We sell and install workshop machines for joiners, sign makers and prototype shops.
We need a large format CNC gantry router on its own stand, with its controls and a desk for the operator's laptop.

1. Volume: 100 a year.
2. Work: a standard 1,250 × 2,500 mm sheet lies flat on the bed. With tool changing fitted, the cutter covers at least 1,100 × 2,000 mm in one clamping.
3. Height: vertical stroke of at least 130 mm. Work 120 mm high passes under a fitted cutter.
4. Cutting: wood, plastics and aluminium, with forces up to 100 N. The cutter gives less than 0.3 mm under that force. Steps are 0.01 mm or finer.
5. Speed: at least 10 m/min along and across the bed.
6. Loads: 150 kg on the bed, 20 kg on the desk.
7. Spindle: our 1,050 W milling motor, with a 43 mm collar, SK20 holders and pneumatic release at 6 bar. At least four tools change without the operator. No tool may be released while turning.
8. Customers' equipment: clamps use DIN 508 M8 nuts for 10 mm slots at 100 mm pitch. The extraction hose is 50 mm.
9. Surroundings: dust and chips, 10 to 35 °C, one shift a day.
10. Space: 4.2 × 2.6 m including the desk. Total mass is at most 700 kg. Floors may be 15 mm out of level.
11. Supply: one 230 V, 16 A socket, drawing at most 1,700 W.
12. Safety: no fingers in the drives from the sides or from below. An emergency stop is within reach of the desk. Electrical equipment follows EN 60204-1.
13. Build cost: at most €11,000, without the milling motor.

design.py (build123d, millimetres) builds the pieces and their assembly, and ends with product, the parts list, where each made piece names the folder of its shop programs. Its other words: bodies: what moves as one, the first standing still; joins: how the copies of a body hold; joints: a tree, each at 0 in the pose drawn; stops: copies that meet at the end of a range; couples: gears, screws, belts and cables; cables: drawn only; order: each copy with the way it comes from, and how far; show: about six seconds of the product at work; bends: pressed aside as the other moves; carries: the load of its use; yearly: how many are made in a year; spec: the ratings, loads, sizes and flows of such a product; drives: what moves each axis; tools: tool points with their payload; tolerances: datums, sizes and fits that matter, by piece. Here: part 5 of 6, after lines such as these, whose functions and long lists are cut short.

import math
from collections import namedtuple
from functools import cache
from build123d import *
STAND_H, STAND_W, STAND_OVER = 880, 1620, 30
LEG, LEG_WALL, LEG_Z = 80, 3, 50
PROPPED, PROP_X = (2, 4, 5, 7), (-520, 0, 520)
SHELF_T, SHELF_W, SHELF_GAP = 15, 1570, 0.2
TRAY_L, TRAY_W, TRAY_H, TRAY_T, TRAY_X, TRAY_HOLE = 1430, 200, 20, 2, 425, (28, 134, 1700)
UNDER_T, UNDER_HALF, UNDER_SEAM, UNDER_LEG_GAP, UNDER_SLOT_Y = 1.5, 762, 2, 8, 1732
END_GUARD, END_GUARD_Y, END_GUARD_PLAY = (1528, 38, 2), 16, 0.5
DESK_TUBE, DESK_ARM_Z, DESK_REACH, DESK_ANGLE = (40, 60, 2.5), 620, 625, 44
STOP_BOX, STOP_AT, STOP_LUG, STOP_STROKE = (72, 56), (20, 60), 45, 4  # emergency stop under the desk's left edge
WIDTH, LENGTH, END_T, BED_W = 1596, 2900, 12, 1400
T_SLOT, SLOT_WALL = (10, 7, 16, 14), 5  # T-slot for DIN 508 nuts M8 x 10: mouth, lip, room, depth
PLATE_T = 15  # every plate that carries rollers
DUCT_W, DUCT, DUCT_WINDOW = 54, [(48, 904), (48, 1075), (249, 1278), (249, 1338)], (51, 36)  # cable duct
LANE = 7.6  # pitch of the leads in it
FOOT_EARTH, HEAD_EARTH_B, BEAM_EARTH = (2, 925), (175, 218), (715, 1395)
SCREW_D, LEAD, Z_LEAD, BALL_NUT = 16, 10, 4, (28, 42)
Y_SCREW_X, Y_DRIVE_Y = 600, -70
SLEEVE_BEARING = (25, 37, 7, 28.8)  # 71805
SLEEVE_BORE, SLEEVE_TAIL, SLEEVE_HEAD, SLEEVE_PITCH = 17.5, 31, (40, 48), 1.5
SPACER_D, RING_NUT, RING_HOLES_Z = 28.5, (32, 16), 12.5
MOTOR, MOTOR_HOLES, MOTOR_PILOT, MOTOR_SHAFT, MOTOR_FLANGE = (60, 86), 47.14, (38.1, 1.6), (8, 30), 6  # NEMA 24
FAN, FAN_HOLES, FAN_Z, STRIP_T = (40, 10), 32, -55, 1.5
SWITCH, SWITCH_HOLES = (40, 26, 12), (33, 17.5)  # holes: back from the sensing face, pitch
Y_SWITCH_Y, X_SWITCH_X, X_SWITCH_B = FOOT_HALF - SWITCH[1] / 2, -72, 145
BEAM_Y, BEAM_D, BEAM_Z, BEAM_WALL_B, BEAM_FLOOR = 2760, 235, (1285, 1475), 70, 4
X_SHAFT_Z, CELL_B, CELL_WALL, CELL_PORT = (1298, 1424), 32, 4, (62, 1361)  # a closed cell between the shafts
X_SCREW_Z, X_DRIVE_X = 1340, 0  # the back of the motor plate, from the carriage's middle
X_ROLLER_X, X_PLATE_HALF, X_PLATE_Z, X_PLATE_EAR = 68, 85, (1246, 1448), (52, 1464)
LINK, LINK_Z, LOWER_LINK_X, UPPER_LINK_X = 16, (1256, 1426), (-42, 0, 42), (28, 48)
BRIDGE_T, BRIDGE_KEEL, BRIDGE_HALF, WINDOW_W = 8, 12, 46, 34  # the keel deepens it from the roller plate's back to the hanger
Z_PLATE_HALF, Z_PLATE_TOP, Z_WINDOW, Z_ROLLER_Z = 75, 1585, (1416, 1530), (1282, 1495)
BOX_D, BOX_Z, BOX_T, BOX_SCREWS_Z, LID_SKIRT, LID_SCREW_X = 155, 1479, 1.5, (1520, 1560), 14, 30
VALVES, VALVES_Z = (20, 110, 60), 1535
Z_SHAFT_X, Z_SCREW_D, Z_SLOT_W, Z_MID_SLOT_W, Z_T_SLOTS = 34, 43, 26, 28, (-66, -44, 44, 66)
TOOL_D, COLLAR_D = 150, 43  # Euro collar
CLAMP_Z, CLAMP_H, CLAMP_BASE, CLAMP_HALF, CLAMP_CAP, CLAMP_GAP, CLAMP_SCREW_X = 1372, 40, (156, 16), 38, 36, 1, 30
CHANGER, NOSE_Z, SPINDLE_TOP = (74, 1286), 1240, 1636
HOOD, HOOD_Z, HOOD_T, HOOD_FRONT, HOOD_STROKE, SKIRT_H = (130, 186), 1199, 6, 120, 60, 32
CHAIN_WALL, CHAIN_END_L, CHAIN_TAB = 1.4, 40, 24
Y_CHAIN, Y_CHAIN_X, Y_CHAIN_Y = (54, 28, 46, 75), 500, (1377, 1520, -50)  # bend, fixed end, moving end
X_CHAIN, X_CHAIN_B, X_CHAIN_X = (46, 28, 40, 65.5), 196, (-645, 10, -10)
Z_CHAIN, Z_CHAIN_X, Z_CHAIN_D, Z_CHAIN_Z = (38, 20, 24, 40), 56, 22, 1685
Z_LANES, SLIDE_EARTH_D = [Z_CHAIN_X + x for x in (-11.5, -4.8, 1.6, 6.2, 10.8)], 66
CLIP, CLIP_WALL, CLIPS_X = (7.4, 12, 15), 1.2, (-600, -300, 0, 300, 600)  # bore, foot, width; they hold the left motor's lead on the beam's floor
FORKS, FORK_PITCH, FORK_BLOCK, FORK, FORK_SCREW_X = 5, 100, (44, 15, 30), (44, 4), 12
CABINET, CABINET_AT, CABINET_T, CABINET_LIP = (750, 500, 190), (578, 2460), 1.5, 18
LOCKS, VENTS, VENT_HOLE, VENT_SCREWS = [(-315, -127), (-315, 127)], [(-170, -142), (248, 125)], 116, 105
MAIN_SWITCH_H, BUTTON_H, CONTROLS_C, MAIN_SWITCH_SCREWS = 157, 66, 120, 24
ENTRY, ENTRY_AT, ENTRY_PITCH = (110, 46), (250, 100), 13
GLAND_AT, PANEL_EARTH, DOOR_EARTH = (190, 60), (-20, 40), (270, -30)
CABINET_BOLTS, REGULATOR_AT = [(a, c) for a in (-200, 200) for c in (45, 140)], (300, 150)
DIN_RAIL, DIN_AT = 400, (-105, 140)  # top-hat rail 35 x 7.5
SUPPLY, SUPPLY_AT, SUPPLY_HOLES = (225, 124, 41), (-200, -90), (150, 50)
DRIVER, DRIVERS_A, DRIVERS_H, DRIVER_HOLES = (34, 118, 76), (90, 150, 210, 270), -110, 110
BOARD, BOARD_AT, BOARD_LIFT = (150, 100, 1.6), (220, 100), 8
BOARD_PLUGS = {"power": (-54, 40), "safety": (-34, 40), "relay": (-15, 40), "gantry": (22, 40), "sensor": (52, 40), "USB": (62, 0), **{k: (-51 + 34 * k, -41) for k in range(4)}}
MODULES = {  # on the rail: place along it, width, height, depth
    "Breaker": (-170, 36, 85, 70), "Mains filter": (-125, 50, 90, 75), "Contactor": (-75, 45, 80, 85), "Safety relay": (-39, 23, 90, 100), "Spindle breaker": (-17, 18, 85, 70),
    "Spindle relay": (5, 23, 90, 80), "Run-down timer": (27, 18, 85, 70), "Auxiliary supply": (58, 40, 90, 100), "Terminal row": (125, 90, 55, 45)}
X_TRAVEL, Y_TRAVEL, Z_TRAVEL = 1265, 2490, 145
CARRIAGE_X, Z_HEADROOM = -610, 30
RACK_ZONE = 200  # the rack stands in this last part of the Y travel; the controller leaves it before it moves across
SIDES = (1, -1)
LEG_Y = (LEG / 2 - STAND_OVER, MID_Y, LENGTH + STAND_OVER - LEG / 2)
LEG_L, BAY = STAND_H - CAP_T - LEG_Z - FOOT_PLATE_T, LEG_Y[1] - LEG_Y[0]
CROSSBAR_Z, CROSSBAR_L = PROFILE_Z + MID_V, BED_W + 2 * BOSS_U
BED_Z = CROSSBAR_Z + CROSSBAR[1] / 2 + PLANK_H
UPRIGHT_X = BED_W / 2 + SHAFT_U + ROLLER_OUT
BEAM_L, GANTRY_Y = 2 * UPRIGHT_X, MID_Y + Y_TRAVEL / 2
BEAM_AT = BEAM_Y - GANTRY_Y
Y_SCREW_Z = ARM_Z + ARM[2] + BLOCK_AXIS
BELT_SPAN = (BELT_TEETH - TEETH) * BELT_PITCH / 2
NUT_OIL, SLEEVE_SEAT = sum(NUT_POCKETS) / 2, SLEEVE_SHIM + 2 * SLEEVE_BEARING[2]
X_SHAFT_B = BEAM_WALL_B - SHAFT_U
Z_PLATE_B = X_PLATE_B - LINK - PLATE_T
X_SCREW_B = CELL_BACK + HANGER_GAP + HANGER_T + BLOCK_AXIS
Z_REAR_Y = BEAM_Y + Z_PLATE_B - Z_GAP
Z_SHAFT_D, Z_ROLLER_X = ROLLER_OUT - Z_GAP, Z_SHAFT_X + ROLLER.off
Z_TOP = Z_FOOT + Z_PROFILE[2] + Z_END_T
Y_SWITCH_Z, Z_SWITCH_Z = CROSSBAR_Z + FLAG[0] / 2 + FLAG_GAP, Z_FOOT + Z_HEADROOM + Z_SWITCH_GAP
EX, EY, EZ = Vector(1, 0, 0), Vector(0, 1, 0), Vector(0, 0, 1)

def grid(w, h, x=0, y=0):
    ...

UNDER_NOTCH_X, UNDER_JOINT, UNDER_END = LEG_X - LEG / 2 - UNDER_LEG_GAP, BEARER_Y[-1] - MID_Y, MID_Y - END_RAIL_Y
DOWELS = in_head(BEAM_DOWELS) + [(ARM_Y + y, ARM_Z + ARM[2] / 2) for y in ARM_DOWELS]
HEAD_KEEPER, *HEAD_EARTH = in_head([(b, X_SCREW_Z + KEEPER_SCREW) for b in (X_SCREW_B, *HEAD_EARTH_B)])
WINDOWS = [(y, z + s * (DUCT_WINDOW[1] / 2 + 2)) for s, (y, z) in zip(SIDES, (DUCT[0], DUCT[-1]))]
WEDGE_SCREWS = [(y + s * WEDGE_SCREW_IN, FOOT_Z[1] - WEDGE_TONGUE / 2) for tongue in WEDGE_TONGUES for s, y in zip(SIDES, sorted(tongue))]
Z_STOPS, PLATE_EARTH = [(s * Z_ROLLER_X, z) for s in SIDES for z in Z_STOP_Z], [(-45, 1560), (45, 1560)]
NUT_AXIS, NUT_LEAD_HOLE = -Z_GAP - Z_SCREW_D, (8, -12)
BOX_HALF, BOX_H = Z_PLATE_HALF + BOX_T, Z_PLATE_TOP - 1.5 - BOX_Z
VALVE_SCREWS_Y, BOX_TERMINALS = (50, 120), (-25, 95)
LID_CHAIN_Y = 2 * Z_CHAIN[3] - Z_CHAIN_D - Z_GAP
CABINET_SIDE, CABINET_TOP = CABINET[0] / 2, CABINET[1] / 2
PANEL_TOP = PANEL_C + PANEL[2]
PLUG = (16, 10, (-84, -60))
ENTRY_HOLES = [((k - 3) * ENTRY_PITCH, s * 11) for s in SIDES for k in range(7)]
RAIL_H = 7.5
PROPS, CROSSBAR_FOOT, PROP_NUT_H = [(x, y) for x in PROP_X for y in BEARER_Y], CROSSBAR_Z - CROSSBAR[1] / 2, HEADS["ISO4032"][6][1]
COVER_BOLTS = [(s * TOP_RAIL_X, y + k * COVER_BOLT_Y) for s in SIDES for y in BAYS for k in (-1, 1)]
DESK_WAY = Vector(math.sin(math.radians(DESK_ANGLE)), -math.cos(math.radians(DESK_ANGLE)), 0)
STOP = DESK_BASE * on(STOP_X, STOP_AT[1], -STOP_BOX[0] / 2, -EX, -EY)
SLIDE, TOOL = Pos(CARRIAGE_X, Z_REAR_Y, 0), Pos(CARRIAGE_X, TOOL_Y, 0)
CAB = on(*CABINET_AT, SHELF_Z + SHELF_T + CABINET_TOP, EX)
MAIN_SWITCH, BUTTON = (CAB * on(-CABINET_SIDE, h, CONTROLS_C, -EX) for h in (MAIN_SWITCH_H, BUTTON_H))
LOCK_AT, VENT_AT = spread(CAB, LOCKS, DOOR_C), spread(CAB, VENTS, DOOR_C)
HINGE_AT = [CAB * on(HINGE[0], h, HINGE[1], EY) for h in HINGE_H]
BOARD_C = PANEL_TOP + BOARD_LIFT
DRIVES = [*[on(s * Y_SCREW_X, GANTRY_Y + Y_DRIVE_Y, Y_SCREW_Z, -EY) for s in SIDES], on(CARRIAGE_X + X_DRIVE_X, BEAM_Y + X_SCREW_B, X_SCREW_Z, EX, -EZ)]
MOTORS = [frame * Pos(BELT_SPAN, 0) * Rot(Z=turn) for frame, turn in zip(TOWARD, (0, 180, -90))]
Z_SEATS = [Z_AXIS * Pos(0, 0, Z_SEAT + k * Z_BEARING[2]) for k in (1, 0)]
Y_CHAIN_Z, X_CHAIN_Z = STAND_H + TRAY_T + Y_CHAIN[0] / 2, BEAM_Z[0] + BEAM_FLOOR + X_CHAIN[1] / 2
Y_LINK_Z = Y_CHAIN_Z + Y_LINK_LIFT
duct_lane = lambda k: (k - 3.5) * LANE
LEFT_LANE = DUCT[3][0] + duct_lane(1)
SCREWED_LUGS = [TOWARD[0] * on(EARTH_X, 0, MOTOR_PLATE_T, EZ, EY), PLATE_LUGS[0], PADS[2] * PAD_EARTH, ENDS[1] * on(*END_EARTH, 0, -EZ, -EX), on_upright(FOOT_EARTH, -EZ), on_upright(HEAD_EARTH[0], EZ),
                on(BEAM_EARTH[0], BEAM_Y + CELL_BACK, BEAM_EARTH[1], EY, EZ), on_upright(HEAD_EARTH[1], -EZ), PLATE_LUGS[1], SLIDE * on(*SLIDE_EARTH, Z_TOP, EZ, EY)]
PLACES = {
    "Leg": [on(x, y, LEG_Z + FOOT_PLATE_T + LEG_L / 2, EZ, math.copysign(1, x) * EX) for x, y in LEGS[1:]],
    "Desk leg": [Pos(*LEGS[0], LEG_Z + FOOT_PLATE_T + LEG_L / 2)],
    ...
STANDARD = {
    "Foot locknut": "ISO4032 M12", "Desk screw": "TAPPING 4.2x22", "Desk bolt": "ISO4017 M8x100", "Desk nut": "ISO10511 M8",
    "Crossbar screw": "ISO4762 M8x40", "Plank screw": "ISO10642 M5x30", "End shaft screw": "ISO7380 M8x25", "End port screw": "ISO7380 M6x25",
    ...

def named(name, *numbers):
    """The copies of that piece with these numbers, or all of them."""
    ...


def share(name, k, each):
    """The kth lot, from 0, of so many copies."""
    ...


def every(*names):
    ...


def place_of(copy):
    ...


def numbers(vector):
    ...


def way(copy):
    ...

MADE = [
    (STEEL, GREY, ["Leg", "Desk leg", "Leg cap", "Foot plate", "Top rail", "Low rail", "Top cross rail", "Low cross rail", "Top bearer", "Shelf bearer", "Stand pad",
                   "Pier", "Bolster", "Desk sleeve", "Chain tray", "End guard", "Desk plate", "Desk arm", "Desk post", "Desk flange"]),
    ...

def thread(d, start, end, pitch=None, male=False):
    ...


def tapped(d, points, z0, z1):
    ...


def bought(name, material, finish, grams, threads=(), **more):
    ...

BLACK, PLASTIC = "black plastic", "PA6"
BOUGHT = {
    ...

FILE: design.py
    "Safety relay": bought("safety relay 24 V, two channels, monitored start, contacts 230 V 6 A", "PA6 V0", "#f2b90d plastic", 200),
    "Spindle breaker": bought("circuit breaker 1-pole + N C6, 230 V", "PA6 V0", "white plastic", 110),
    "Run-down timer": bought("off-delay relay 24 V, 15 s, with control input 230 V", "PA6 V0", "white plastic", 70),
    "Spindle relay": bought("solid-state relay 230 V 10 A, input 24 V", "PA6 V0", BLACK, 180),
    "Auxiliary supply": bought("power supply 100-240 V to 24 V 60 W", "PC V0", "blue plastic", 300),
    "Terminal row": bought("terminal blocks 4 mm2, 14 ways", "PA6 V0", "grey plastic", 140),
    "Drive supply": bought("power supply 100-240 V to 48 V 600 W", "aluminium", "aluminium", 950, tapped(4, grid(*SUPPLY_HOLES), 0, 6)),
    "Stepper driver": bought("stepper driver 20-50 V 5.6 A, 2000 steps a turn", "aluminium", "black paint", 280)}

PIECES = {**{name: {"folder": name.lower().replace(" ", "_"), "material": material, "finish": finish} for material, finish, names in MADE for name in names},
          **BOUGHT, **{name: {"bought": norm, "finish": "grey plastic" if "GLAND" in norm else "stainless steel"} for name, norm in STANDARD.items()}}
PIECES["Nut sleeve"]["threads"] = [thread(SLEEVE_BEARING[0], (0, 0, -SLEEVE_TAIL), (0, 0, -SLEEVE_SEAT), SLEEVE_PITCH, True)]
PIECES["Ring nut"]["threads"] = [thread(SLEEVE_BEARING[0], (0, 0, 0), (0, 0, RING_NUT[1]), SLEEVE_PITCH)]
PIECES["Side profile"]["set"] = PIECES["Beam"]["set"] = True


# Bodies and joints

def of_four(k, name, each=1):
    """Those copies of a piece that belong to the kth four of axles, or of the piece that its axis has instead."""
    own = "YYZX"[k] + " " + name.lower()
    return named(own) if own in PLACES else share(name, k, 4 * each)


def axle_set(k):
    return [*[copy for name in ("Axle", "Axle nut", "Roller screw", "Roller spacer") for copy in of_four(k, name)], *of_four(k, "Roller inner ring", 2)]


def drive_set(k):
    return [copy for name, each in (("Bearing block", 1), ("Block dowel", 2), ("Sleeve outer ring", 2), ("Sleeve shim", 1), ("Motor plate", 1), ("Motor plate screw", 4), ("Motor case", 1), ("Motor screw", 4),
                                    ("Motor nut", 4), ("Belt", 1), ("Fan strip", 1), ("Motor fan", 1), ("Strip screw", 6)) for copy in share(name, k, each)]


DRIVE_NAMES, DRIVE_AXES, DRIVE_BODIES = ("right Y", "left Y", "X"), ("Y", "Y", "X"), ("gantry", "gantry", "carriage")
BALL_NUTS, BALL_SCREWS = every("Y ball nut", "X ball nut"), every("Y ball screw", "X ball screw")
ROLLERS, ROLLER_RINGS = every("Roller", "X roller"), every("Roller outer ring", "X roller outer ring")
ROLLER_SHAFTS = [*named("Y shaft", 1, 1, 2, 2, 3, 3, 4, 4), *named("Z shaft", 1, 1, 2, 2), *named("X shaft", 1, 1, 2, 2)]
BODIES = {
    "frame": named("Side profile"),
    "gantry": [*every("Inner skin", "Core layer", "Outer skin", "Dowel", "Duct grommet", "Lip wedge", "Rear lip wedge", "Wedge screw", "Head shaft screw", "Head beam screw", "Head cover screw", "Drive arm", "Arm screw",
                      "Chain bracket", "Bracket screw", "Bracket nut", "Y end link", "Y jack screw", "Jack nut", "Y block screw", "Beam", "Beam roof", "Beam front", "Beam brush", "X shaft",
                      "X ball screw", "Service cover", "Service screw", "X chain", "Cable clip"),
               *axle_set(0), *axle_set(1), *drive_set(0), *drive_set(1), *named("Buffer", 5, 6), *named("End link screw", 1, 2), *named("Home switch", 1, 2),
               *named("Switch screw", 1, 2, 3, 4), *named("Chain screw", 1, 2), *share("Axle shim", 0, 8), *named("Earth lug", 1, 5, 6, 7, 8), *named("Earth screw", 1, 5, 6, 7, 8),
               "Home flag-3", "End washer-3", "Disc springs-3", "Tension screw-3", "Screw keeper-3", "Keeper screw-3"],
    "carriage": [*every("Roller plate", "Roller guard", "Roller guard screw", "Z plate", "Lower link", "Upper link", "Link dowel", "Link screw",
                        "Bridge", "Bridge screw", "Bridge dowel", "Hanger", "Hanger screw", "Z nut block", "Nut block screw", "Z ball nut", "Box",
                        "Box lid", "Lid grommet", "Box screw", "Valve block", "Valve screw", "Box terminals", "Terminal screw", "Box nut", "Stop screw", "Jack screw", "X block screw", "X end link", "Z end link"),
                 *axle_set(2), *axle_set(3), *drive_set(2), *named("End link screw", 3, 4), *named("Home switch", 3, 4), *named("Switch screw", 5, 6, 7, 8),
                 *named("Chain screw", 3, 4), *named("Nut set screw", 7, 8), *share("Axle shim", 2, 4), "Grease nipple-4", *named("Earth lug", 2, 9), *named("Earth screw", 2, 9)],
    "slide": [*every("Z profile", "Z shaft", "Side brush", "Middle brush", "Z top plate", "Z bottom plate", "Z end screw", "Z shaft screw", "Z shaft top screw", "Z housing", "Z outer ring",
                     "Bearing retainer", "Retainer screw", "Z motor screw", "Z slot nut", "Clamp base", "Clamp cap", "Clamp screw", "Cap screw", "Spindle motor", "Changer head",
                     "Cylinder body", "Cylinder screw", "Z chain"), "Motor case-4", *named("Chain screw", 5, 6), "Earth lug-10", "Earth screw-10"],
    "spindle": ["Spindle shaft-1", "Tool holder-1", "Cutter-1"],
    "hood": every("Cylinder rods", "Hood plate", "Hood screw", "Hood stub", "Hood skirt"),
    "Z screw": [*every("Z ball screw", "Z inner ring", "Z locknut", "Coupling"), "Motor rotor-4"],
    **{f"{name} nut": [BALL_NUTS[k], *[c for piece in ("Nut sleeve", "Sleeve spacer", "Nut pulley", "Ring nut", "Ring set screw", "Pulley set screw", "Grease nipple") for c in share(piece, k, 1)],
                       *share("Sleeve inner ring", k, 2), *share("Nut set screw", k, 2)] for k, name in enumerate(DRIVE_NAMES)},
    **{f"{name} rotor": [f"Motor rotor-{k}", f"Motor pulley-{k}", f"Pulley set screw-{k + 3}"] for k, name in enumerate(DRIVE_NAMES, 1)},
    **{f"roller {k + 1}": [wheel, *ROLLER_RINGS[2 * k:2 * k + 2]] for k, wheel in enumerate(ROLLERS)},
    "door": [*every("Door", "Hinge socket", "Lock housing", "Lock nut", "Vent guard", "Cabinet fan", "Vent screw"), "Earth stud-3", "Earth lug-13", "Earth nut-3"],
    **{f"lock {k}": [f"Lock insert-{k}", f"Lock cam-{k}", f"Cam screw-{k}"] for k in (1, 2)},
    "main switch": ["Switch handle-1"],
    "stop button": ["Stop button-1"]}


def joint(name, kind, parent, place, axis=None, moves=None, **more):
    return {"name": name, "type": kind, "on": parent, "moves": moves or name, "at": numbers(place.position), "axis": numbers(axis or place.z_axis.direction), **more}


JOINTS = [
    joint("Y", "slide", "frame", Pos(0, GANTRY_Y, CROSSBAR_Z), EY, "gantry", range=[-Y_TRAVEL, 0]),
    joint("X", "slide", "gantry", Pos(CARRIAGE_X, BEAM_Y + X_SHAFT_B, sum(X_SHAFT_Z) / 2), EX, "carriage", range=[-X_TRAVEL / 2 - CARRIAGE_X, X_TRAVEL / 2 - CARRIAGE_X],
          after={"Y": -RACK_ZONE}),
    joint("Z", "slide", "carriage", SLIDE * Pos(0, -Z_SHAFT_D, sum(Z_ROLLER_Z) / 2), EZ, "slide", range=[Z_HEADROOM - Z_TRAVEL, Z_HEADROOM]),
    joint("spindle", "hinge", "slide", TOOL * Pos(0, 0, CLAMP_Z), -EZ),
    joint("hood", "slide", "slide", place_of("Cylinder body-1"), range=[0, HOOD_STROKE]),
    joint("Z screw", "hinge", "slide", Z_SEATS[0]),
    *[joint(f"{name} {part}", "hinge", body, frames[k]) for k, (name, body) in enumerate(zip(DRIVE_NAMES, DRIVE_BODIES)) for part, frames in (("nut", DRIVES), ("rotor", MOTORS))],
    *[joint(f"roller {k + 1}", "hinge", "gantry" if k < 8 else "carriage", place_of(wheel)) for k, wheel in enumerate(ROLLERS)],
    joint("door", "hinge", "frame", HINGE_AT[0], range=[0, 92], after={"lock 1": 90, "lock 2": 90}, holds_by="hand"),
    *[joint(f"lock {k}", "hinge", "door", place, range=[0, 90], holds_by=[f"Lock housing-{k}", f"Lock insert-{k}"]) for k, place in enumerate(LOCK_AT, 1)],
    joint("main switch", "hinge", "frame", MAIN_SWITCH, range=[0, 90], holds_by=["Switch plate-1", "Switch handle-1"]),
    joint("stop button", "slide", "frame", STOP, range=[-STOP_STROKE, 0], holds_by=["Stop box-1", "Stop button-1"])]

COUPLES = [
    *[{"follows": f"{name} nut", "drive": DRIVE_AXES[k], "ratio": 360 / LEAD * round(sum(DRIVES[k].z_axis.direction)), "between": [BALL_NUTS[k], BALL_SCREWS[k]], "unit": True} for k, name in enumerate(DRIVE_NAMES)],
    *[{"follows": f"{name} rotor", "drive": f"{name} nut", "between": [f"Motor pulley-{k}", f"Nut pulley-{k}"], "belt": f"Belt-{k}"} for k, name in enumerate(DRIVE_NAMES, 1)],
    {"follows": "Z screw", "drive": "Z", "ratio": 360 / Z_LEAD, "between": ["Z ball screw-1", "Z ball nut-1"], "unit": True},
    *[{"follows": f"roller {k + 1}", "drive": "YYZX"[k // 4], "between": list(pair), "friction": True} for k, pair in enumerate(zip(ROLLERS, ROLLER_SHAFTS))]]

# Thrust of one motor through a ball screw of 90% efficiency: 1.4 Nm at cutting feeds and 3 Nm holding; the Z driver is set to 2.2 A, for 0.9 and 1.6 Nm.
thrust = lambda torque, lead: round(torque * 1000 * math.tau * 0.9 / lead, -1)
MOTOR_DRIVES = [{"joint": axis, "by": [f"Motor case-{k}", f"Motor rotor-{k}"], "rated": thrust(running, lead), "peak": thrust(holding, lead), "speed": speed, "brake": False}
                for k, (axis, lead, running, holding, speed) in enumerate([*[(axis, LEAD, 1.4, 3, 200) for axis in DRIVE_AXES], ("Z", Z_LEAD, 0.9, 1.6, 80)], 1)]

ALL_LEGS = every("Desk leg", "Leg")
WELDS = [  # MIG; the tray and the end guards are stitched
    *[(ALL_LEGS[k], f"{name}-{k + 1}") for name in ("Leg cap", "Foot plate") for k in range(6)],
    *[(ALL_LEGS[3 * side + bay + end], f"{name}-{2 * side + bay + 1}") for name in ("Top rail", "Low rail") for side in (0, 1) for bay in (0, 1) for end in (0, 1)],
    *[(ALL_LEGS[3 * side + k], f"{name}-{k + 1}") for name in ("Top cross rail", "Low cross rail") for side in (0, 1) for k in range(3)],
    *[(f"{rail}-{2 * side + bay + 1}", bearer) for rail, name, each in (("Top rail", "Top bearer", 2), ("Low rail", "Shelf bearer", 1)) for side in (0, 1) for bay in (0, 1)
      for bearer in share(name, bay, each)],
    *[(pier, f"{name}-{k // 2 + 1}") for k, pier in enumerate(named("Pier")) for name in ("Top bearer", "Bolster")],
    *zip(named("Stand pad"), named("Top cross rail", 1, 1, 3, 3)), *[(f"Chain tray-{k}", rail) for k in (1, 2) for rail in (*named("Top cross rail", k, k + 1), *share("Top bearer", k - 1, 2))],
    *[(sleeve, "Desk leg-1") for sleeve in named("Desk sleeve")], *zip(named("End guard"), named("Top cross rail", 1, 3)),
    ("Desk plate-1", "Desk arm-1"), ("Desk arm-1", "Desk post-1"), ("Desk post-1", "Desk flange-1"),
    *[(copy, "Cabinet-1") for copy in every("Cabinet roof", "Cabinet floor", "Hinge fork")], *[(socket, "Door-1") for socket in named("Hinge socket")]]
PRESSED = [
    *[(ring, ROLLERS[k // 2]) for k, ring in enumerate(ROLLER_RINGS)],
    *[(dowel, f"{skin}-{k // len(DOWELS) + 1}") for k, dowel in enumerate(named("Dowel")) for skin in ("Inner skin", "Outer skin")],  # all dowels: m6 in H7
    *[(dowel, f"Bearing block-{k // 2 + 1}") for k, dowel in enumerate(named("Block dowel"))], *[(dowel, "Z plate-1") for dowel in named("Link dowel")],
    *zip(named("Bridge dowel"), ["Roller plate-1"] * 2 + ["Hanger-1"] * 2), *zip(named("Hinge pin"), named("Hinge fork")),
    *[(standoff, "Cabinet-1") for standoff in named("Panel standoff")], *[(standoff, "Panel-1") for standoff in every("Board standoff", "Panel nut")],
    *[(nut, "Chain tray-2") for nut in named("Tray nut")], *[(nut, "Chain bracket-1") for nut in named("Bracket nut")],
    *zip(named("Box nut"), ["Box-1"] * 2 + ["Box lid-1"] * 2), *zip(named("Earth stud"), every("Panel", "Cabinet", "Door"))]
# Dowel holes are reamed through the pieces that they join, screwed up, and these then stay together as a set.
DOWELLED = [("Inner skin", "Core layer"), ("Core layer", "Outer skin"), ("Inner skin", "Outer skin"), ("Inner skin", "Drive arm"), ("Inner skin", "Beam"), ("Drive arm", "Bearing block"),
            ("Hanger", "Bearing block"), ("Hanger", "Bridge"), ("Roller plate", "Bridge"), ("Z plate", "Lower link"), ("Lower link", "Roller plate")]
PACKS = [[f"Inner skin-{k + 1}", *share("Core layer", k, 3), f"Outer skin-{k + 1}"] for k in (0, 1)]


def in_top_rail(copy):
    return abs(place_of(copy).position.X) > UNDER_NOTCH_X


def member_over(nut):
    """The tube of the stand's top that a rivet nut is set in."""
    at = place_of(nut).position
    axis, tubes = (at.X, named("Top rail")) if in_top_rail(nut) else (0, every("Top cross rail", "Top bearer"))
    return min(tubes, key=lambda tube: (place_of(tube).position - Vector(axis, at.Y)).length)

JOINS = [
    *[[*pair, "weld"] for pair in WELDS], *[[*pair, "press"] for pair in PRESSED],
    *[[*pair, "crimp"] for pair in zip(every("Y shaft", "X shaft"), named("Side profile", 1, 1, 2, 2) + named("Beam", 1, 1))], *[[nut, member_over(nut), "crimp"] for nut in named("Rivet nut")],
    *[[*pair, "glue"] for pack in PACKS for pair in zip(pack, pack[1:])],  # epoxy, so that the layers bend as one plate
    *[[board, rail, "rests"] for board, bay, side in (("Shelf board-1", 1, 0), ("Cabinet board-1", 2, 0), ("Shelf strip-1", 1, 2), ("Shelf strip-2", 2, 2))
      for rail in (f"Low rail-{bay + side}", f"Shelf bearer-{bay}", *named("Low cross rail", bay, bay + 1))],
    *[[f"Tool holder-{k + 1}", f"Fork-{k}", "snap"] for k in range(1, FORKS)], ["Vice-1", "Bed plank-3", "rests"],
    ["Tool holder-1", "Spindle shaft-1", "clamp"],  # the changer's sprung drawbar grips the pull stud, and air frees it
    *[[f"Cutter-{k}", f"Tool holder-{k}", "clamp"] for k in range(1, FORKS + 1)],
    ["Coupling-1", "Motor rotor-4", "clamp"], ["Coupling-1", "Z ball screw-1", "clamp"], ["Spindle motor-1", "Clamp cap-1", "clamp"], ["Spindle motor-1", "Clamp base-1", "clamp"],
    ["Beam brush-1", "Beam roof-1", "glue"], *[[brush, "Z profile-1", "glue"] for brush in every("Side brush", "Middle brush")],
    *[[clip, "Beam-1", "glue"] for clip in named("Cable clip")],
    ["Hood skirt-1", "Hood plate-1", "glue"], ["Hood stub-1", "Hood plate-1", "glue"],
    *[["Door seal-1", sheet, "glue"] for sheet in every("Cabinet", "Cabinet roof", "Cabinet floor")],
    *[[grommet, sheet, "snap"] for grommet, sheet in zip(every("Duct grommet", "Lid grommet"), [*named("Inner skin", 1, 1, 2, 2), "Box lid-1"])],
    ["Tray grommet-1", "Chain tray-2", "snap"], ["Underguard grommet-1", "Slotted underguard-1", "snap"],
    ["Entry plate-1", "Cabinet roof-1", "snap"], *[[f"{name}-1", "Top-hat rail-1", "snap"] for name in MODULES]]

# Lips and brushes give way to what passes through them, and the chains bend ahead of their end links
BENDS = [
    *[[lip, copy] for k, lip in enumerate(every("Right lip", "Left lip")) for copy in (f"Lip wedge-{k + 1}", f"Rear lip wedge-{k + 1}", *PACKS[k])],
    *[["Beam brush-1", link] for link in (*named("Upper link"), *named("Link screw", 4, 5, 6, 7))],
    *[[f"Side brush-{k // 2 + 1}", pin] for k, pin in enumerate(of_four(2, "Axle"))],
    *[["Middle brush-1", copy] for copy in (*every("Z nut block", "Nut block screw"), "Home switch-4", *share("Switch screw", 3, 2))],
    *[["Y chain-1", copy] for copy in ("Y end link-1", *named("End link screw", 1, 2))], ["X chain-1", "X end link-1"],
    *[["Z chain-1", copy] for copy in ("Z end link-1", "Box lid-1", "Lid grommet-1", "Valve screw-1")], ["Door seal-1", "Door-1"]]


# Order of assembly

def put(names, side=None, travel=40, **more):
    return {"put": [names] if isinstance(names, str) else list(names), **({"from": numbers(side), "travel": travel} if side is not None else {}), **more}


def drive_in(names, travel=None):
    """Screws and nuts, each along its own axis; those of one direction share a step."""
    names, lots = named(names) if isinstance(names, str) else names, {}
    for copy in names:
        lots.setdefault(tuple(numbers(way(copy))), []).append(copy)
    length = float([*STANDARD.get(names[0].rpartition("-")[0], "").split("x")[1:], 8][0])
    return [put(lot, side, travel or length + 4) for side, lot in lots.items()]


def group(name, steps, side=None, travel=40, **more):
    return [{"group": name, "steps": steps}, put("@" + name, side, travel, **more)]


def earth(k):
    """The kth lug, with its screw or its nut."""
    fixing = f"Earth screw-{k}" if k <= len(SCREWED_LUGS) else f"Earth nut-{k - len(SCREWED_LUGS)}"
    return [put(f"Earth lug-{k}", way(f"Earth lug-{k}"), 10), *drive_in([fixing])]


def stud(k):
    return put(f"Earth stud-{k}", -way(f"Earth stud-{k}"), 12)


def fit_rollers(k):
    rings, steps = list(zip(of_four(k, "Roller inner ring", 2), of_four(k, "Roller outer ring", 2))), []
    for n, (wheel, spacer, pin, screw) in enumerate(zip(*(of_four(k, name) for name in ("Roller", "Roller spacer", "Axle", "Roller screw")))):
        out = way(pin)
        shim = [put(f"Axle shim-{4 * k + n + 1}", -out, 28)] * (k < 3)
        steps += group(f"roller {4 * k + n + 1}", [put(wheel), put(rings[2 * n], -out, 10), put(spacer, out, 20), put(rings[2 * n + 1], out, 10), put(pin, -out, 28), put(screw, out, 14), *shim], out, 28)
    return steps + drive_in(of_four(k, "Axle nut"))


def keeper(k):
    return [put(f"Screw keeper-{k}", way(f"Screw keeper-{k}"), 10), *drive_in([f"Keeper screw-{k}"])]


def tension(k):
    out = way(f"End washer-{k}")
    return [put(f"End washer-{k}", out, 10), put(f"Disc springs-{k}", out, 10), put(f"Tension screw-{k}", out, 60)]


def nut_drive(k):
    one = lambda name: f"{name}-{k + 1}"
    out, back = way(one("Bearing block")), way(one("Fan strip"))
    return [
        put(one("Bearing block")), *drive_in(share("Block dowel", k, 2)), *[put([f"Sleeve inner ring-{i}", f"Sleeve outer ring-{i}"], out, 20) for i in (2 * k + 1, 2 * k + 2)],
        put(one("Sleeve shim"), out, 10), put(one("Motor plate"), out, 10), *drive_in(share("Motor plate screw", k, 4)),
        put([one("Motor case"), one("Motor rotor")], -out, 40), *drive_in(share("Motor screw", k, 4), 90), *drive_in(share("Motor nut", k, 4)),
        *group(f"{DRIVE_NAMES[k]} sleeve", [put(one("Nut sleeve")), put(one("Nut pulley"), -out, 65), put(one("Sleeve spacer"), -out, 45), *drive_in([one("Pulley set screw")], 14),
                                            *drive_in([one("Grease nipple")])], out, 45),
        put(one("Ring nut"), -out, 22), *drive_in([one("Ring set screw")]), put(one("Motor pulley"), out, 28), *drive_in([f"Pulley set screw-{k + 4}"], 24),
        put(one("Belt"), in_place="wound"),  # an endless belt, slipped over the pulleys and drawn taut by sliding the motor
        put(one("Fan strip"), back, 10), *drive_in(share("Strip screw", k, 6)[4:]), put(one("Motor fan"), -out, 50), *drive_in(share("Strip screw", k, 6)[:4])]


def upright(k):
    out = EX * SIDES[k]
    arm = [put(f"Drive arm-{k + 1}"), *group(f"{DRIVE_NAMES[k]} drive", nut_drive(k), EZ, 20), *drive_in(share("Y block screw", k, 2))]
    if k == 0:
        arm += [*group("chain bracket", [put("Chain bracket-1"), *drive_in("Bracket nut", 5)], EZ, 40), *drive_in("Bracket screw"),
                put("Y end link-1", -EX, 30), *drive_in(named("End link screw", 1, 2)), *earth(1)]
    return [
        put(f"Inner skin-{k + 1}"), put(share("Dowel", k, len(DOWELS)), out, 28), *[put(layer, out, 20) for layer in share("Core layer", k, 3)], put(share("Jack nut", k, 2), out, 15),
        put(f"Outer skin-{k + 1}", out, 20), put(share("Duct grommet", k, 2), -out, 10), *([] if k else keeper(3) + earth(5) + earth(6) + earth(8)), *fit_rollers(k), *drive_in(share("Y jack screw", k, 2), 30),
        put(f"Lip wedge-{k + 1}", -EY, 110), put(f"Rear lip wedge-{k + 1}", EY, 50), *drive_in(share("Wedge screw", k, len(WEDGE_SCREWS))),
        put(f"Home switch-{k + 1}", out, 20), *drive_in(share("Switch screw", k, 2)), put(f"Buffer-{k + 5}", -out, 12), *[put("Home flag-3", -out, 12)] * k,
        *group(f"{DRIVE_NAMES[k]} arm", arm, -out, 30), *drive_in(share("Arm screw", k, 3))]


def side_frame(k):
    legs = ALL_LEGS[3 * k:3 * k + 3]
    steps = [put(legs[0])]
    for bay in (1, 2):
        steps += [put([f"Top rail-{2 * k + bay}", f"Low rail-{2 * k + bay}"], EY), put(legs[bay], EY)]
    return steps + [put(share("Leg cap", k, 3), EZ), put(share("Foot plate", k, 3), -EZ, 20)]


def under_bolsters(name, layer):
    """From under the stand onto the studs: the outer ones through the bolsters' open ends, the middle ones through their holes."""
    last = lambda x: [[0, 0, -14], [math.copysign(40, x), 0, 0]] if x else [[0, 0, -60]]
    return [put(share(name, layer * len(PROP_X) + k, len(PROPPED)), path=[*last(x), [0, 60, 0], [0, 0, -190], [900 if x > 0 else -900, 0, 0]]) for k, x in enumerate(PROP_X)]


def side_rail(k):
    """The shafts slide in, and the seats' lips are rolled onto them."""
    return [put(f"Side profile-{k + 1}"), put(share("Y shaft", k, 2), -EY, LENGTH)]


def side_cover(k):
    bolts = [put(f"Cover bolt-{4 * k + n}", side, travel) for n, side, travel in ((2, -EY, BAY), (1, -EY, BAY / 2), (3, EY, BAY), (4, EY, BAY / 2))]
    return group(f"side cover {k + 1}", [put(f"Side cover-{k + 1}"), *bolts], EX * SIDES[k], 60)


def cover(side):
    """The end plate with its buffers and screws; 0 is the front."""
    out = way(f"End plate-{side + 1}")
    fittings = [put(share("Buffer", side, 2), -out, 12), *([put(named("Home flag", 1, 2), -out, 12), *earth(4)] if side else keeper(1) + keeper(2))]
    return [*group(f"end {side + 1}", [put(f"End plate-{side + 1}"), *fittings], out, 50), *drive_in(named("End shaft screw")[6 * side:6 * side + 6]),
            *drive_in(share("End port screw", side, 8)), *drive_in(share("End crossbar screw", side, 10))]


def under_stand(sheet, shift):
    """In from the side between the legs, along the stand, and up."""
    return put(sheet, path=[[0, 0, -40], [0, shift, 0], [STAND_W, 0, 0]])


def under_top(name):
    """Those in the cross members come along the stand, and those in the top rails across it."""
    return [put([copy for copy in named(name) if in_top_rail(copy) == across], path=[[0, 0, -40], move]) for across, move in ((False, [0, -LENGTH - LEG, 0]), (True, [STAND_W, 0, 0]))]


Z_DRIVE = [
    put("Z housing-1"), *[put([f"Z inner ring-{k}", f"Z outer ring-{k}"], -EZ, 22) for k in (1, 2)], put("Bearing retainer-1", -EZ, 10), *drive_in("Retainer screw"),
    put(["Z ball screw-1", "Z ball nut-1"], -EZ, 50), put("Z locknut-1", EZ, 65), put("Coupling-1", EZ, 55), put(["Motor case-4", "Motor rotor-4"], EZ, 40)]
CARRIAGE = [
    put("Z plate-1"), *drive_in("Stop screw"), *earth(2), *earth(9), *fit_rollers(2), *drive_in(named("Jack screw", 3, 4)), put("Z nut block-1", -EY, 20), *drive_in("Nut block screw"), *drive_in(["Grease nipple-4"]),
    put("Home switch-4", -EY, 20), *drive_in(share("Switch screw", 3, 2)), put(named("Link dowel"), EY, 20), put(every("Lower link", "Upper link"), EY, 45),
    *group("roller plate", [put("Roller plate-1"), put(named("Bridge dowel", 1, 2), EZ, 15), *fit_rollers(3), *drive_in(named("Jack screw", 1, 2), 25)], EY, 30), *drive_in("Link screw"),
    put("Roller guard-1", EY, 45), *drive_in("Roller guard screw"),
    *group("bridge", [put("Hanger-1"), put(named("Bridge dowel", 3, 4), EZ, 15), *group("X drive", nut_drive(2), EY, 20), *drive_in("X block screw"), put("Bridge-1", EZ, 20), *drive_in("Hanger screw"),
                      put("X end link-1", -EZ, 30), *drive_in(named("End link screw", 3, 4)), put("Home switch-3", EZ, 20), *drive_in(share("Switch screw", 2, 2))], EZ, 175),
    *drive_in("Bridge screw")]
Z_UNIT = [
    *group("Z slide", [put("Z profile-1"), put("Z shaft-1", EZ, 410), put("Z shaft-2", EZ, 410), put(named("Z slot nut", 5), EZ, 350), put(named("Z slot nut", 6), EZ, 300), put(named("Z slot nut", 1, 2, 3, 4), EZ, 260),
                       put(every("Side brush", "Middle brush"), EZ, 410), put("Z top plate-1", EZ, 20), *drive_in(named("Z end screw", 1, 2, 3, 4)),
                       *drive_in("Z shaft top screw"), *earth(10)], EZ, 370),
    put("Z bottom plate-1", -EZ, 20), *drive_in(named("Z end screw", 5, 6, 7, 8)), *drive_in("Z shaft screw"),
    *group("Z drive", Z_DRIVE, EZ, 330), *drive_in("Z motor screw", 90), *drive_in(named("Nut set screw", 7, 8), 30),
    *group("box", [put("Box-1"), *drive_in(named("Box nut", 1, 2), 5), put("Box terminals-1", EZ, 120), *drive_in("Terminal screw"), put("Valve block-1", EX, 20), *drive_in("Valve screw")], EY, 30),
    *drive_in(named("Box screw", 1, 2, 3, 4)), *group("lid", [put("Box lid-1"), put("Lid grommet-1", -EZ, 20), *drive_in(named("Box nut", 3, 4), 5)], EZ, 25), *drive_in(named("Box screw", 5, 6)),
    put("Z end link-1", EZ, 20), *drive_in(named("Chain screw", 3, 4)), put("Z chain-1", EZ, 110), *drive_in(named("Chain screw", 5, 6)),
    put("Clamp base-1", -EY, 30), *drive_in("Clamp screw"), put(["Cylinder body-1", "Cylinder rods-1"], -EY, 30), *drive_in("Cylinder screw"),
    put(every("Spindle motor", "Changer head", "Spindle shaft"), -EY, 60), put("Clamp cap-1", -EY, 40), *drive_in("Cap screw"),
    *group("tool 1", [put("Tool holder-1"), put("Cutter-1", -EZ, 26)], -EZ, 60),
    *group("hood", [put("Hood plate-1"), put("Hood stub-1", EZ, 15)], -EZ, 45), *drive_in("Hood screw"), put("Hood skirt-1", -EZ, 40)]
GANTRY = [
    put("Beam-1"), put(named("X shaft"), EX, BEAM_L + 10), put(named("Cable clip"), EZ, 20), *group("carriage", CARRIAGE, -EX, 260),
    put(["X ball screw-1", "X ball nut-1"], EX, BEAM_L + 10), *drive_in(named("Nut set screw", 5, 6)),
    put("X chain-1", EY, 60), *drive_in(named("Chain screw", 1, 2)), *earth(7),
    *group("right upright", upright(0), EX, 40), *drive_in(named("Head shaft screw", 1, 2, 3)), *drive_in(named("Head beam screw", 1, 2, 3)),
    put("Beam front-1", -EX, BEAM_L + 10), *group("roof", [put("Beam roof-1"), put("Beam brush-1", EY, 20)], -EX, BEAM_L + 10), *drive_in(share("Head cover screw", 0, 5)),
    *group("left upright", upright(1), -EX, 40), *drive_in(named("Head shaft screw", 4, 5)), *drive_in(named("Head beam screw", 4, 5, 6)), *drive_in(share("Head cover screw", 1, 5)), *tension(3),
    put("Service cover-1", EY, 20), *drive_in("Service screw"), *Z_UNIT]
RACK = [
    put("Rack base-1"), put("Rack cheek-1", EX, 20), put("Rack bar-1", -EX, 20), put("Rack cheek-2", -EX, 20), *drive_in("Cheek screw"),
    put(named("Fork block"), EZ, 20), put(named("Fork"), EZ, 20), *drive_in("Fork screw")]
MACHINE = [
    *side_rail(0), put(every("End crossbar", "Crossbar"), -EX, 20), *[put(share("Prop bolt", k, len(PROPPED)), -EX, x + CROSSBAR_L / 2 + 10) for k, x in list(enumerate(PROP_X))[::-1]],
    *group("left rail", side_rail(1), -EX, 20), *drive_in("Crossbar screw"), *[put(share("Prop nut", k, len(PROPS)), -EZ, 35) for k in (0, 1)],
    *[put(named("Bed plank", k, 7 - k), EZ, 30) for k in (1, 2, 3)], put("Middle plank-1", EZ, 30), *drive_in("Plank screw"),
    put(["Right lip-1", "Left lip-1"], -EY, LENGTH), *group("gantry", GANTRY, EY, 460),
    put(["Y ball screw-1", "Y ball nut-1"], -EY, LENGTH), put(["Y ball screw-2", "Y ball nut-2"], -EY, LENGTH), *drive_in(named("Nut set screw", 1, 2, 3, 4)),
    put(named("Slot bolt", 1, 2), -EY, 70), put(named("Slot bolt", 3, 4), EY, 70), put(named("Round foot"), -EZ, 20),
    *cover(0)[:2], *side_cover(0), *side_cover(1), *cover(0)[2:], *cover(1), *tension(1), *tension(2)]
PANEL_STEPS = [
    put("Panel-1"), put(named("Board standoff"), -EX, 14), *drive_in("Panel nut", 5), stud(1), put(every("Top-hat rail", "Drive supply", "Stepper driver"), EX, 20), *drive_in("Unit screw"),
    *earth(11), put(every(*MODULES), EX, 20), put("Control board-1", EX, 20), *drive_in("Board screw")]
DOOR_STEPS = [
    put("Door-1"), stud(3), put(named("Hinge socket"), EY, 20), *earth(13), *[put([f"Lock housing-{k}", f"Lock insert-{k}"], EX, 30) for k in (1, 2)], put(named("Lock nut"), -EX, 30),
    put(named("Lock cam"), -EX, 10), *drive_in("Cam screw"), put(named("Vent guard"), EX, 10), put(named("Cabinet fan"), -EX, 30), *drive_in("Vent screw")]
CABINET_STEPS = [
    put("Cabinet-1"), put("Cabinet roof-1", EZ), put("Cabinet floor-1", -EZ), stud(2), *earth(12), put(named("Hinge fork"), EY, 20), put(named("Panel standoff"), -EX, 16), put("Air regulator-1", -EX, 20), *drive_in("Regulator screw"),
    put("Entry plate-1", EZ, 15), put("Door seal-1", EX, 15)]
ORDER = [
    *side_frame(0), put(every("Top cross rail", "Low cross rail", "Top bearer", "Shelf bearer"), -EX), *group("left side", side_frame(1), -EX),
    put(named("Desk sleeve"), -EY, LEG + 5), put(named("Stand pad"), EZ), put(named("End guard"), EZ), put("Chain tray-1", EZ), put("Chain tray-2", EZ), put(named("Pier"), EZ), put(named("Bolster"), EZ),
    *under_top("Rivet nut"), *drive_in("Tray nut", 5), put("Tray grommet-1", EZ, 10), *earth(3),
    *[step for k in range(1, 7) for step in group(f"feet {k}", [put(f"Levelling foot-{k}"), put(f"Foot locknut-{k}", EZ, 70)], -EZ, 50)],
    *[put(board, path=[[0, 0, SHELF_T + 5], [x, 0, 0], [0, s * (BAY + LEG), 0]])
      for x, boards in ((LEG, named("Shelf strip")), (-LEG, every("Shelf board", "Cabinet board"))) for board, s in zip(boards, (-1, 1))],
    put("Y chain-1", path=[[0, 0, END_GUARD[1] - Y_CHAIN[0] / 2], [0, 1675, 0]]), *drive_in("Y chain screw"), put(share("Large washer", 0, len(PROPS)) + share("Cover washer", 0, len(COVER_BOLTS)), EZ, 10),
    *group("machine", MACHINE, EZ, 80), put(named("Large washer")[2 * len(PROPS):], -EZ, 115), *drive_in("Pad screw", 115), *under_bolsters("Large washer", 1), *under_bolsters("Prop nut", 2),
    put(share("Cover washer", 1, len(COVER_BOLTS)), -EZ, 80), *drive_in("Cover nut", 80),
    under_stand("Middle underguard-1", -LEG), under_stand("Slotted underguard-1", LEG), put("Underguard grommet-1", -EZ, 10), under_stand("End underguard-1", LEG), under_stand("End underguard-2", -LEG),
    *under_top("Underguard screw"),
    *group("cabinet", CABINET_STEPS, path=[[0, 0, 5], [260, 0, 0]]), *drive_in("Cabinet bolt"), *drive_in("Cabinet washer"), *drive_in("Cabinet nut"),
    put("Mains gland-1", EY, 12), put("Gland nut-1", -EY, 12), *group("panel", PANEL_STEPS, EX, 240), *drive_in("Panel screw"), put("Start button-1", -EY, 50), put("Button nut-1", EY, 45),
    put("Main switch-1", path=[[0, 18, 0], [150, 0, 0]]), put(["Switch plate-1", "Switch handle-1"], -EY, 30), *drive_in("Switch plate screw"),
    *group("door", DOOR_STEPS, EX, 80), put(named("Hinge pin"), EZ, 75),  # hung with both cams turned open, as a locked door must not come off
    put(named("T-nut"), EY, 360), *group("rack", RACK, path=[[0, 0, 5], [0, -200, 0], [0, 0, 150]]), *drive_in("Rack screw"),
    *[step for k in range(2, FORKS + 1) for step in group(f"tool {k}", [put(f"Tool holder-{k}"), put(f"Cutter-{k}", -EZ, 26)], -EY, 50)],
    put("Length sensor-1", EZ), *drive_in("Sensor screw"), put("Vice-1", EZ),
    *group("desk", [put("Desk plate-1"), put("Desk arm-1", -EY), put("Desk post-1", DESK_WAY), put("Desk flange-1", EZ), put("Desk top-1", EZ), *drive_in(named("Desk screw", 1, 2, 3, 4)),
                    put(every("Stop box", "Stop button"), -EZ), *drive_in(named("Desk screw", 5, 6))], -EY),
    *drive_in("Desk bolt"), *drive_in("Desk nut", 20), put("Mains plug-1", EZ)]


# Cables

def cable(d, finish, *stops):
    """A cable through corners (body, point) or (body, point, radius); each corner is rounded to a little over three diameters, or to its radius."""
    points, through = [Vector(stop[1]) for stop in stops], []
    for k, (body, _, *radius) in enumerate(stops):
        before = (points[k] - points[k - 1] if k else points[1] - points[0]).normalized()
        after = (points[k + 1] - points[k]).normalized() if k + 1 < len(points) else before
        back = max((radius[0] if radius else 3.15 * d) * math.tan(math.radians(before.get_angle(after)) / 2), 2 * (0 < k < len(points) - 1))
        for point, heading in ((points[k] - before * back, before), (points[k] + after * back, after)):
            if not through or (point - Vector(through[-1][1])).length > 1:
                through.append([body, [round(v, 1) for v in point], numbers(heading)])
    return {"d": d, "finish": finish, "through": through}


def fixed(*points):
    return [("frame", p) for p in points]


def in_cabinet(*points, body="frame"):
    return [(body, (CAB * Pos(*p)).position) for p in points]


def on_gantry(*points):
    return [("gantry", (x, GANTRY_Y + y, z)) for x, y, z in points]


def on_carriage(*points):
    return [("carriage", (CARRIAGE_X + x, BEAM_Y + b, z)) for x, b, z in points]


def on_slide(*points):
    return [("slide", (CARRIAGE_X + x, Z_REAR_Y - d, z)) for x, d, z in points]


def terminal(name, across=0, top=1):
    """A terminal on a module's upper or lower shoulder."""
    a, _, h, depth = MODULES[name]
    return DIN_AT[0] + a + across, DIN_AT[1] + top * (h / 4 + 11), PANEL_TOP + RAIL_H + depth * 0.65


def jumper(d, finish, start, end, c=135):
    """A wire in the cabinet that rises from one terminal and drops onto another."""
    return cable(d, finish, *in_cabinet(start, (*start[:2], c), (*end[:2], c), end))


def out_of_cabinet(hole, start, c=140):
    a, depth = ENTRY_AT[0] + ENTRY_HOLES[hole][0], ENTRY_AT[1] - ENTRY_HOLES[hole][1]
    return in_cabinet(start, (*start[:2], c), (a, CABINET_TOP - 75, c), (a, CABINET_TOP - 35, depth))


# The duct and the chains take bare leads: these are drawn in with their contacts crimped on, and the plugs' housings are clipped on afterwards.
DUCT_X, UNDER_Z, UPPER_Z = UPRIGHT_X + PLATE_T / 2, WINDOWS[0][1] - 8, WINDOWS[1][1] + 8
PLUG_OFF, PLUG_END = MOTOR[0] / 2 + PLUG[1] / 2, Y_DRIVE_Y - PLUG[2][0]
PLUG_X, PLUG_Z = Y_SCREW_X + BELT_SPAN, Y_SCREW_Z + PLUG_OFF
Y_LANES_Z = (Y_CHAIN_Z + Y_LINK_Z) / 2
Y_LANES = [*[(1.8 * (-1) ** k, Y_LANES_Z + (k - 3) * 6.8) for k in range(7)], (7, Y_LANES_Z + 18)]  # off the chain's middle, and height


def y_chain_way(k, x, y):
    """From above the cabinet, through the tray and round the Y chain, in the kth of its lanes."""
    off, z = Y_LANES[k]
    r, low = Y_CHAIN[3] + off, z - 143
    lane, bend = Y_CHAIN_X - Y_CHAIN[3] - r, Y_CHAIN_Y[0] - r
    return [*fixed((x, y, low), (lane, y, low), (lane, TRAY_HOLE[2] + 55 + 3 * k, low), (lane, TRAY_HOLE[2] - 55 + 3 * k, z)),
            ("frame", (lane, bend, z), r), ("frame", (Y_CHAIN_X + off, bend, z), r), *on_gantry((Y_CHAIN_X + off, Y_CHAIN_Y[2], z))]


def to_gantry(k, hole, start):
    first = out_of_cabinet(hole, start)
    return first + y_chain_way(k, first[-1][1].X, first[-1][1].Y)


def past_link(k, y):
    return Y_CHAIN_X + Y_LANES[k][0], y, Y_LANES[k][1]


def duct_way(k, side):
    """Up an upright's duct, in the kth of its lanes."""
    off = duct_lane(k)
    lean = off * math.tan(math.atan2(DUCT[2][0] - DUCT[1][0], DUCT[2][1] - DUCT[1][1]) / 2)
    return on_gantry(*[(side * DUCT_X, y + off, z) for (y, _), z in zip(DUCT, (UNDER_Z, DUCT[1][1] - lean, DUCT[2][1] - lean, UPPER_Z))])


def to_beam(k, way_there):
    y = DUCT[0][0] + duct_lane(k)
    return way_there + on_gantry(past_link(k, y), (Y_CHAIN_X + 48, y, UNDER_Z)) + duct_way(k, 1)


def to_carriage(k, way_there):
    b, r, lane = X_CHAIN_B + (k - 4) * LANE, X_CHAIN[3], DUCT[3][0] + duct_lane(k)
    y, loop = BEAM_Y + b, X_CHAIN_X[0] - r
    return [*to_beam(k, way_there), *on_gantry((UPRIGHT_X - 30, lane, UPPER_Z), (UPRIGHT_X - 80, lane, X_CHAIN_Z), (UPRIGHT_X - 180, BEAM_AT + b, X_CHAIN_Z)),
            ("gantry", (loop, y, X_CHAIN_Z), r), ("gantry", (loop, y, X_CHAIN_Z + 2 * r), r), *on_carriage((X_CHAIN_X[2] + CHAIN_END_L, b, X_CHAIN_Z + 2 * r))]


def to_box(k, way_there):
    """Over the bridge, out through the brush slot and up the Z plate's window."""
    j, over, dip = k - 3, X_PLATE_Z[1] + BRIDGE_T + 4, LINK_Z[1]
    turn, lane, b = 66 + j * LANE, (j - 1.5) * LANE, 138 - j * LANE
    return to_carriage(k, way_there) + on_carriage((turn, X_CHAIN_B + (k - 4) * LANE, X_CHAIN_Z + 2 * X_CHAIN[3]), (turn, b, over), (lane, b, over), (lane, 44, over), (lane, 23, dip),
                                                   (lane, -12, dip), (lane, -12, 1510))


def earth_to_carriage():
    """From the right upright's head, in a layer outside the other cables: round the X chain, over the bridge, through the brush slot and the Z plate's window."""
    b, r, over, dip = X_CHAIN_B + LANE / 2, X_CHAIN[3] + 7, X_PLATE_Z[1] + BRIDGE_T + 10.5, LINK_Z[1] + 6.5
    low, high, loop, turn, across = X_CHAIN_Z + X_CHAIN[3] - r, X_CHAIN_Z + X_CHAIN[3] + r, X_CHAIN_X[0] - r, 66 + 1.5 * LANE, 138 - 1.5 * LANE
    return [*on_gantry(*[(x, HEAD_EARTH[1][0], low) for x in (UPRIGHT_X - 2.5, UPRIGHT_X - 60)], (UPRIGHT_X - 180, BEAM_AT + b, low)),
            *[("gantry", (loop, BEAM_Y + b, z), r) for z in (low, high)],
            *on_carriage((X_CHAIN_X[2] + CHAIN_END_L, b, high), (turn, b, high), (turn, across, over), (0, across, over), (0, 41, over), (0, 20, dip), (0, -6, dip), (0, -6, 1495), (0, 14, 1495),
                         (PLATE_EARTH[0][0], 14, 1495))]


def z_chain_way(x, z, out=0):
    """From inside the box, over the Z chain, to the top plate; out: from the chain's middle layer."""
    r, b = Z_CHAIN[3] + out, Z_PLATE_B + LID_CHAIN_Y + out
    d = Z_CHAIN_D + out
    return [*on_carriage((x, b, z)), *[(*stop, r) for stop in on_slide((x, d - 2 * r, Z_CHAIN_Z + r), (x, d, Z_CHAIN_Z + r))], *on_slide((x, d, Z_TOP + 16 + out))]


driver_plug = lambda k, h: (DRIVERS_A[k], DRIVERS_H + h, PANEL_TOP + DRIVER[2])
board_plug = lambda x, y: (BOARD_AT[0] + x, BOARD_AT[1] + y, BOARD_C + BOARD[2])
supply_screw = lambda h: (SUPPLY_AT[0] + SUPPLY[0] / 2 - 8, SUPPLY_AT[1] + h, PANEL_TOP + 25)
switch_screw = lambda a, h: (a - CABINET_SIDE, MAIN_SWITCH_H + h, CONTROLS_C + 30)
GREY_LEAD, BLACK_LEAD, RED_LEAD, BLUE_LEAD, EARTH_LEAD, HOSE = "grey rubber", "black rubber", "red rubber", "blue rubber", "#b9c832 rubber", "#e8502a plastic"
EARTH_END = (PANEL_EARTH[0] + 12, PANEL_EARTH[1], PANEL_TOP + 5)
lug_end = lambda k, out=0: (place_of(f"Earth lug-{k}") * Pos(16 + out, 0, 2.5)).position
AIR_OUT = (CAB * Pos(REGULATOR_AT[0] + 22, REGULATOR_AT[1], -22)).position
BOX_B, VALVE_B = Z_PLATE_B + LID_CHAIN_Y, Z_PLATE_B + sum(VALVE_SCREWS_Y) / 2
STRIP_B, STRIP_Z = Z_PLATE_B + BOX_TERMINALS[1], BOX_Z + BOX_T + 20
X_PLUG_Z, X_PLUG_X = X_SCREW_Z + BELT_SPAN + PLUG_OFF + 2, X_DRIVE_X + PLUG[2][1]

FAN_LEADS = ((-1, RED_LEAD), (1, BLACK_LEAD))


def to_door(lane, start, *end):
    """From the terminal row to the door, by a loop that hangs beside the hinges and takes up their swing."""
    a, h = 346 - 4 * lane, 36 - 4 * lane
    return [*in_cabinet(start, (*start[:2], 160), (a - 30, h, 160), (a, h, 160), (a, -170, 160)), *in_cabinet((a, -170, 198), (a, end[0][1], 198), *end, body="door")]


def door_fan_lead(k, off, finish):
    (a, h), lane = VENTS[k], 2 * k + (off > 0)
    return cable(1.5, finish, *to_door(lane, terminal("Terminal row", -22 + 4 * lane, -1), (a + off, 4 * lane, 198), (a + off, h - math.copysign(60, h), 198)))


def to_rear(hole, start, z):
    """Out of the cabinet's roof, and back almost to its rear wall at that height."""
    first = out_of_cabinet(hole, start, 155)
    x, y, _ = first[-1][1]
    return first + fixed((x, y, z), (x, CABINET_AT[1] + CABINET_SIDE - 45, z))


def past_leg(x, low, high):
    """Up through the underguard's notch at the rear right leg."""
    return fixed(*[(x, LEG_Y[-1] - (LEG + UNDER_LEG_GAP) / 2, z) for z in (low, high)])


def to_front(hole, start, z):
    first = out_of_cabinet(hole, start, 128)
    return first + fixed((first[-1][1].X, first[-1][1].Y, z))


SLOT_Z = BED_Z - T_SLOT[3] + 3
DESK_SIDE, STOP_BACK = DESK_WAY.cross(EZ) * (DESK_TUBE[0] / 2 + 4), (STOP * Pos(0, 0, -STOP_BOX[1])).position
MOTOR_CABLES = [
    cable(7, GREY_LEAD, *to_gantry(0, 0, driver_plug(0, -36)), *on_gantry(past_link(0, 95), (Y_SCREW_X - 20, 95, PLUG_Z), (PLUG_X, 95, PLUG_Z), (PLUG_X, PLUG_END, PLUG_Z))),
    cable(7, GREY_LEAD, *to_beam(1, to_gantry(1, 1, driver_plug(1, -36))),
          *on_gantry(*[(s * (UPRIGHT_X - x), LEFT_LANE, z) for s in SIDES for x, z in ((30, UPPER_Z), (65, BEAM_Z[0] + BEAM_FLOOR + CLIP[0] / 2))[::s]]),
          *duct_way(1, -1)[::-1], *on_gantry((-PLUG_X - 40, DUCT[0][0] + duct_lane(1), UNDER_Z), (-PLUG_X, 80, UNDER_Z + 10), (-PLUG_X, 80, PLUG_Z), (-PLUG_X, PLUG_END, PLUG_Z))),
    cable(7, GREY_LEAD, *to_carriage(2, to_gantry(2, 2, driver_plug(2, -36))),
          *on_carriage((58, X_CHAIN_B - 2 * LANE, X_CHAIN_Z + 2 * X_CHAIN[3]), (58, X_SCREW_B - 3, X_PLUG_Z), (X_PLUG_X, X_SCREW_B - 3, X_PLUG_Z))),
    cable(6, GREY_LEAD, *to_box(3, to_gantry(3, 3, driver_plug(3, -36))), *on_carriage((-1.5 * LANE, BOX_B, 1510)), *z_chain_way(Z_LANES[0], 1510),
          *on_slide((Z_LANES[0], 80, Z_TOP + 16), (PLUG_OFF + 2, 80, Z_TOP + 77), (PLUG_OFF + 2, Z_SCREW_D + PLUG[0] / 2, Z_TOP + 77))),
    cable(6.5, BLACK_LEAD, *to_box(4, to_gantry(4, 4, terminal("Spindle relay"))), *on_carriage((-0.5 * LANE, BOX_B - 7, 1510)), *z_chain_way(Z_LANES[1], 1503),
          *on_slide((Z_LANES[1], 95, Z_TOP + 16), (25, 105, Z_TOP + 92), (0, TOOL_D, Z_TOP + 92), (0, TOOL_D, SPINDLE_TOP + 24)))]
SIGNAL_CABLES = [
    cable(7, GREY_LEAD, *to_box(5, to_gantry(5, 5, board_plug(*BOARD_PLUGS["gantry"]))),
          *on_carriage((0.5 * LANE, 23, 1510), (BOX_TERMINALS[0] + 15, 43, 1540), (BOX_TERMINALS[0] + 15, STRIP_B, 1540), (BOX_TERMINALS[0] + 15, STRIP_B, STRIP_Z))),
    cable(4, BLACK_LEAD, *on_carriage((BOX_TERMINALS[0] + 25, STRIP_B, STRIP_Z - 8), (35, STRIP_B, STRIP_Z - 8), (35, VALVE_B + 12, VALVES_Z - 10), (BOX_HALF, VALVE_B + 12, VALVES_Z - 10))),
    *[cable(3.5, GREY_LEAD, *on_carriage((x, STRIP_B + 6, STRIP_Z), (x, STRIP_B + 6, z), (lane, STRIP_B + 6, z)), *z_chain_way(lane, z, 4.2), *on_slide((lane, 100, Z_TOP + 20.2), *end))
      for x, z, lane, end in ((BOX_TERMINALS[0] + 22, 1560, Z_LANES[2], [(30, 115, Z_TOP + 60), (12, 138, Z_TOP + 60), (12, 138, SPINDLE_TOP)]),
                              (BOX_TERMINALS[0] + 6, 1566, Z_LANES[3], [(50, 165, Z_TOP - 50), (50, 165, 1350), (CHANGER[0] / 2, 165, 1350)]))],
    cable(3, BLACK_LEAD, *on_carriage((0, Z_PLATE_B - 6, Z_SWITCH_Z + SWITCH[0]), (0, Z_PLATE_B - 6, 1320), (NUT_LEAD_HOLE[0], Z_PLATE_B + NUT_LEAD_HOLE[1], 1345), (NUT_LEAD_HOLE[0], Z_PLATE_B + NUT_LEAD_HOLE[1], 1430),
                                      (NUT_LEAD_HOLE[0], Z_PLATE_B + 1.6, 1455), (NUT_LEAD_HOLE[0], Z_PLATE_B + 1.6, 1520), (NUT_LEAD_HOLE[0], 5, 1520), (BOX_TERMINALS[0], 30, 1530), (BOX_TERMINALS[0], STRIP_B, 1530), (BOX_TERMINALS[0], STRIP_B, STRIP_Z))),
    cable(3, BLACK_LEAD, *on_carriage(*[(x, b, 1462) for x, b in ((X_SWITCH_X, X_SWITCH_B - SWITCH[0]), (X_SWITCH_X, 92), (-40, 92), (-40, 150))], (-40, 150, X_PLUG_Z), (X_PLUG_X, X_SCREW_B + 6, X_PLUG_Z))),
    cable(3, EARTH_LEAD, ("gantry", lug_end(8)), *earth_to_carriage(), *[("carriage", lug_end(2, out)) for out in (20, 0)]),
    cable(3, EARTH_LEAD, *[("carriage", lug_end(9, out)) for out in (0, 16)], *on_carriage((Z_LANES[-1], 14, 1528)), *z_chain_way(Z_LANES[-1], 1528, -4.2)[:-1],
          *on_slide((Z_LANES[-1], Z_CHAIN_D - 4.2, Z_TOP + 2.5)), ("slide", lug_end(10))),

    *[cable(1.5, finish, *on_carriage(*[(X_PLUG_X - 6 + off, X_SCREW_B - b, z) for b, z in ((PLUG[0] / 2, X_PLUG_Z), (35, X_PLUG_Z), (35, X_SCREW_Z - 20), (FAN[0] / 2, X_SCREW_Z - 20))])) for off, finish in FAN_LEADS],
    *[cable(1.5, finish, *on_gantry((s * (PLUG_X - PLUG[0] / 2), PLUG_END - 12 + off, PLUG_Z), (s * (Y_SCREW_X - 20), PLUG_END - 12 + off, PLUG_Z),
                                    (s * (Y_SCREW_X - 20), PLUG_END - 12 + off, Y_SCREW_Z + FAN[0] / 2))) for s in SIDES for off, finish in FAN_LEADS],
    *[cable(3, BLACK_LEAD, *on_gantry(*[(s * x, y, z) for x, y, z in ((DUCT_X + 13.5, Y_SWITCH_Y, Y_SWITCH_Z + SWITCH[0]), (DUCT_X + 13.5, Y_SWITCH_Y, 1071), (DUCT_X + 13.5, 115, 1071), (DUCT_X + 13.5, 115, 928), (PLUG_X + 22, 115, 928),
                                                                    (PLUG_X + 22, 115, PLUG_Z), (PLUG_X + 6, 55, PLUG_Z), (PLUG_X + 6, PLUG_END, PLUG_Z))])) for s in SIDES],
    cable(3, EARTH_LEAD, *to_gantry(7, 6, terminal("Terminal row", 27)),
          *on_gantry(past_link(7, 8), (Y_CHAIN_X + 46, 8, Y_LANES[7][1]), (Y_CHAIN_X + 46, 8, 986), (Y_CHAIN_X + 46, Y_DRIVE_Y - 6.5, 986)), *[("gantry", lug_end(1, out)) for out in (24, 0)]),
    cable(3, EARTH_LEAD, *[("gantry", lug_end(1, out)) for out in (0, 28)], *on_gantry(*[(Y_CHAIN_X + 52, FOOT_EARTH[0], z) for z in (990, 897)]), *[("gantry", lug_end(5, out)) for out in (12, 0)]),
    cable(3, EARTH_LEAD, *[("gantry", lug_end(k, out)) for k, out in ((6, 0), (6, 50), (7, 17), (7, 0))]),
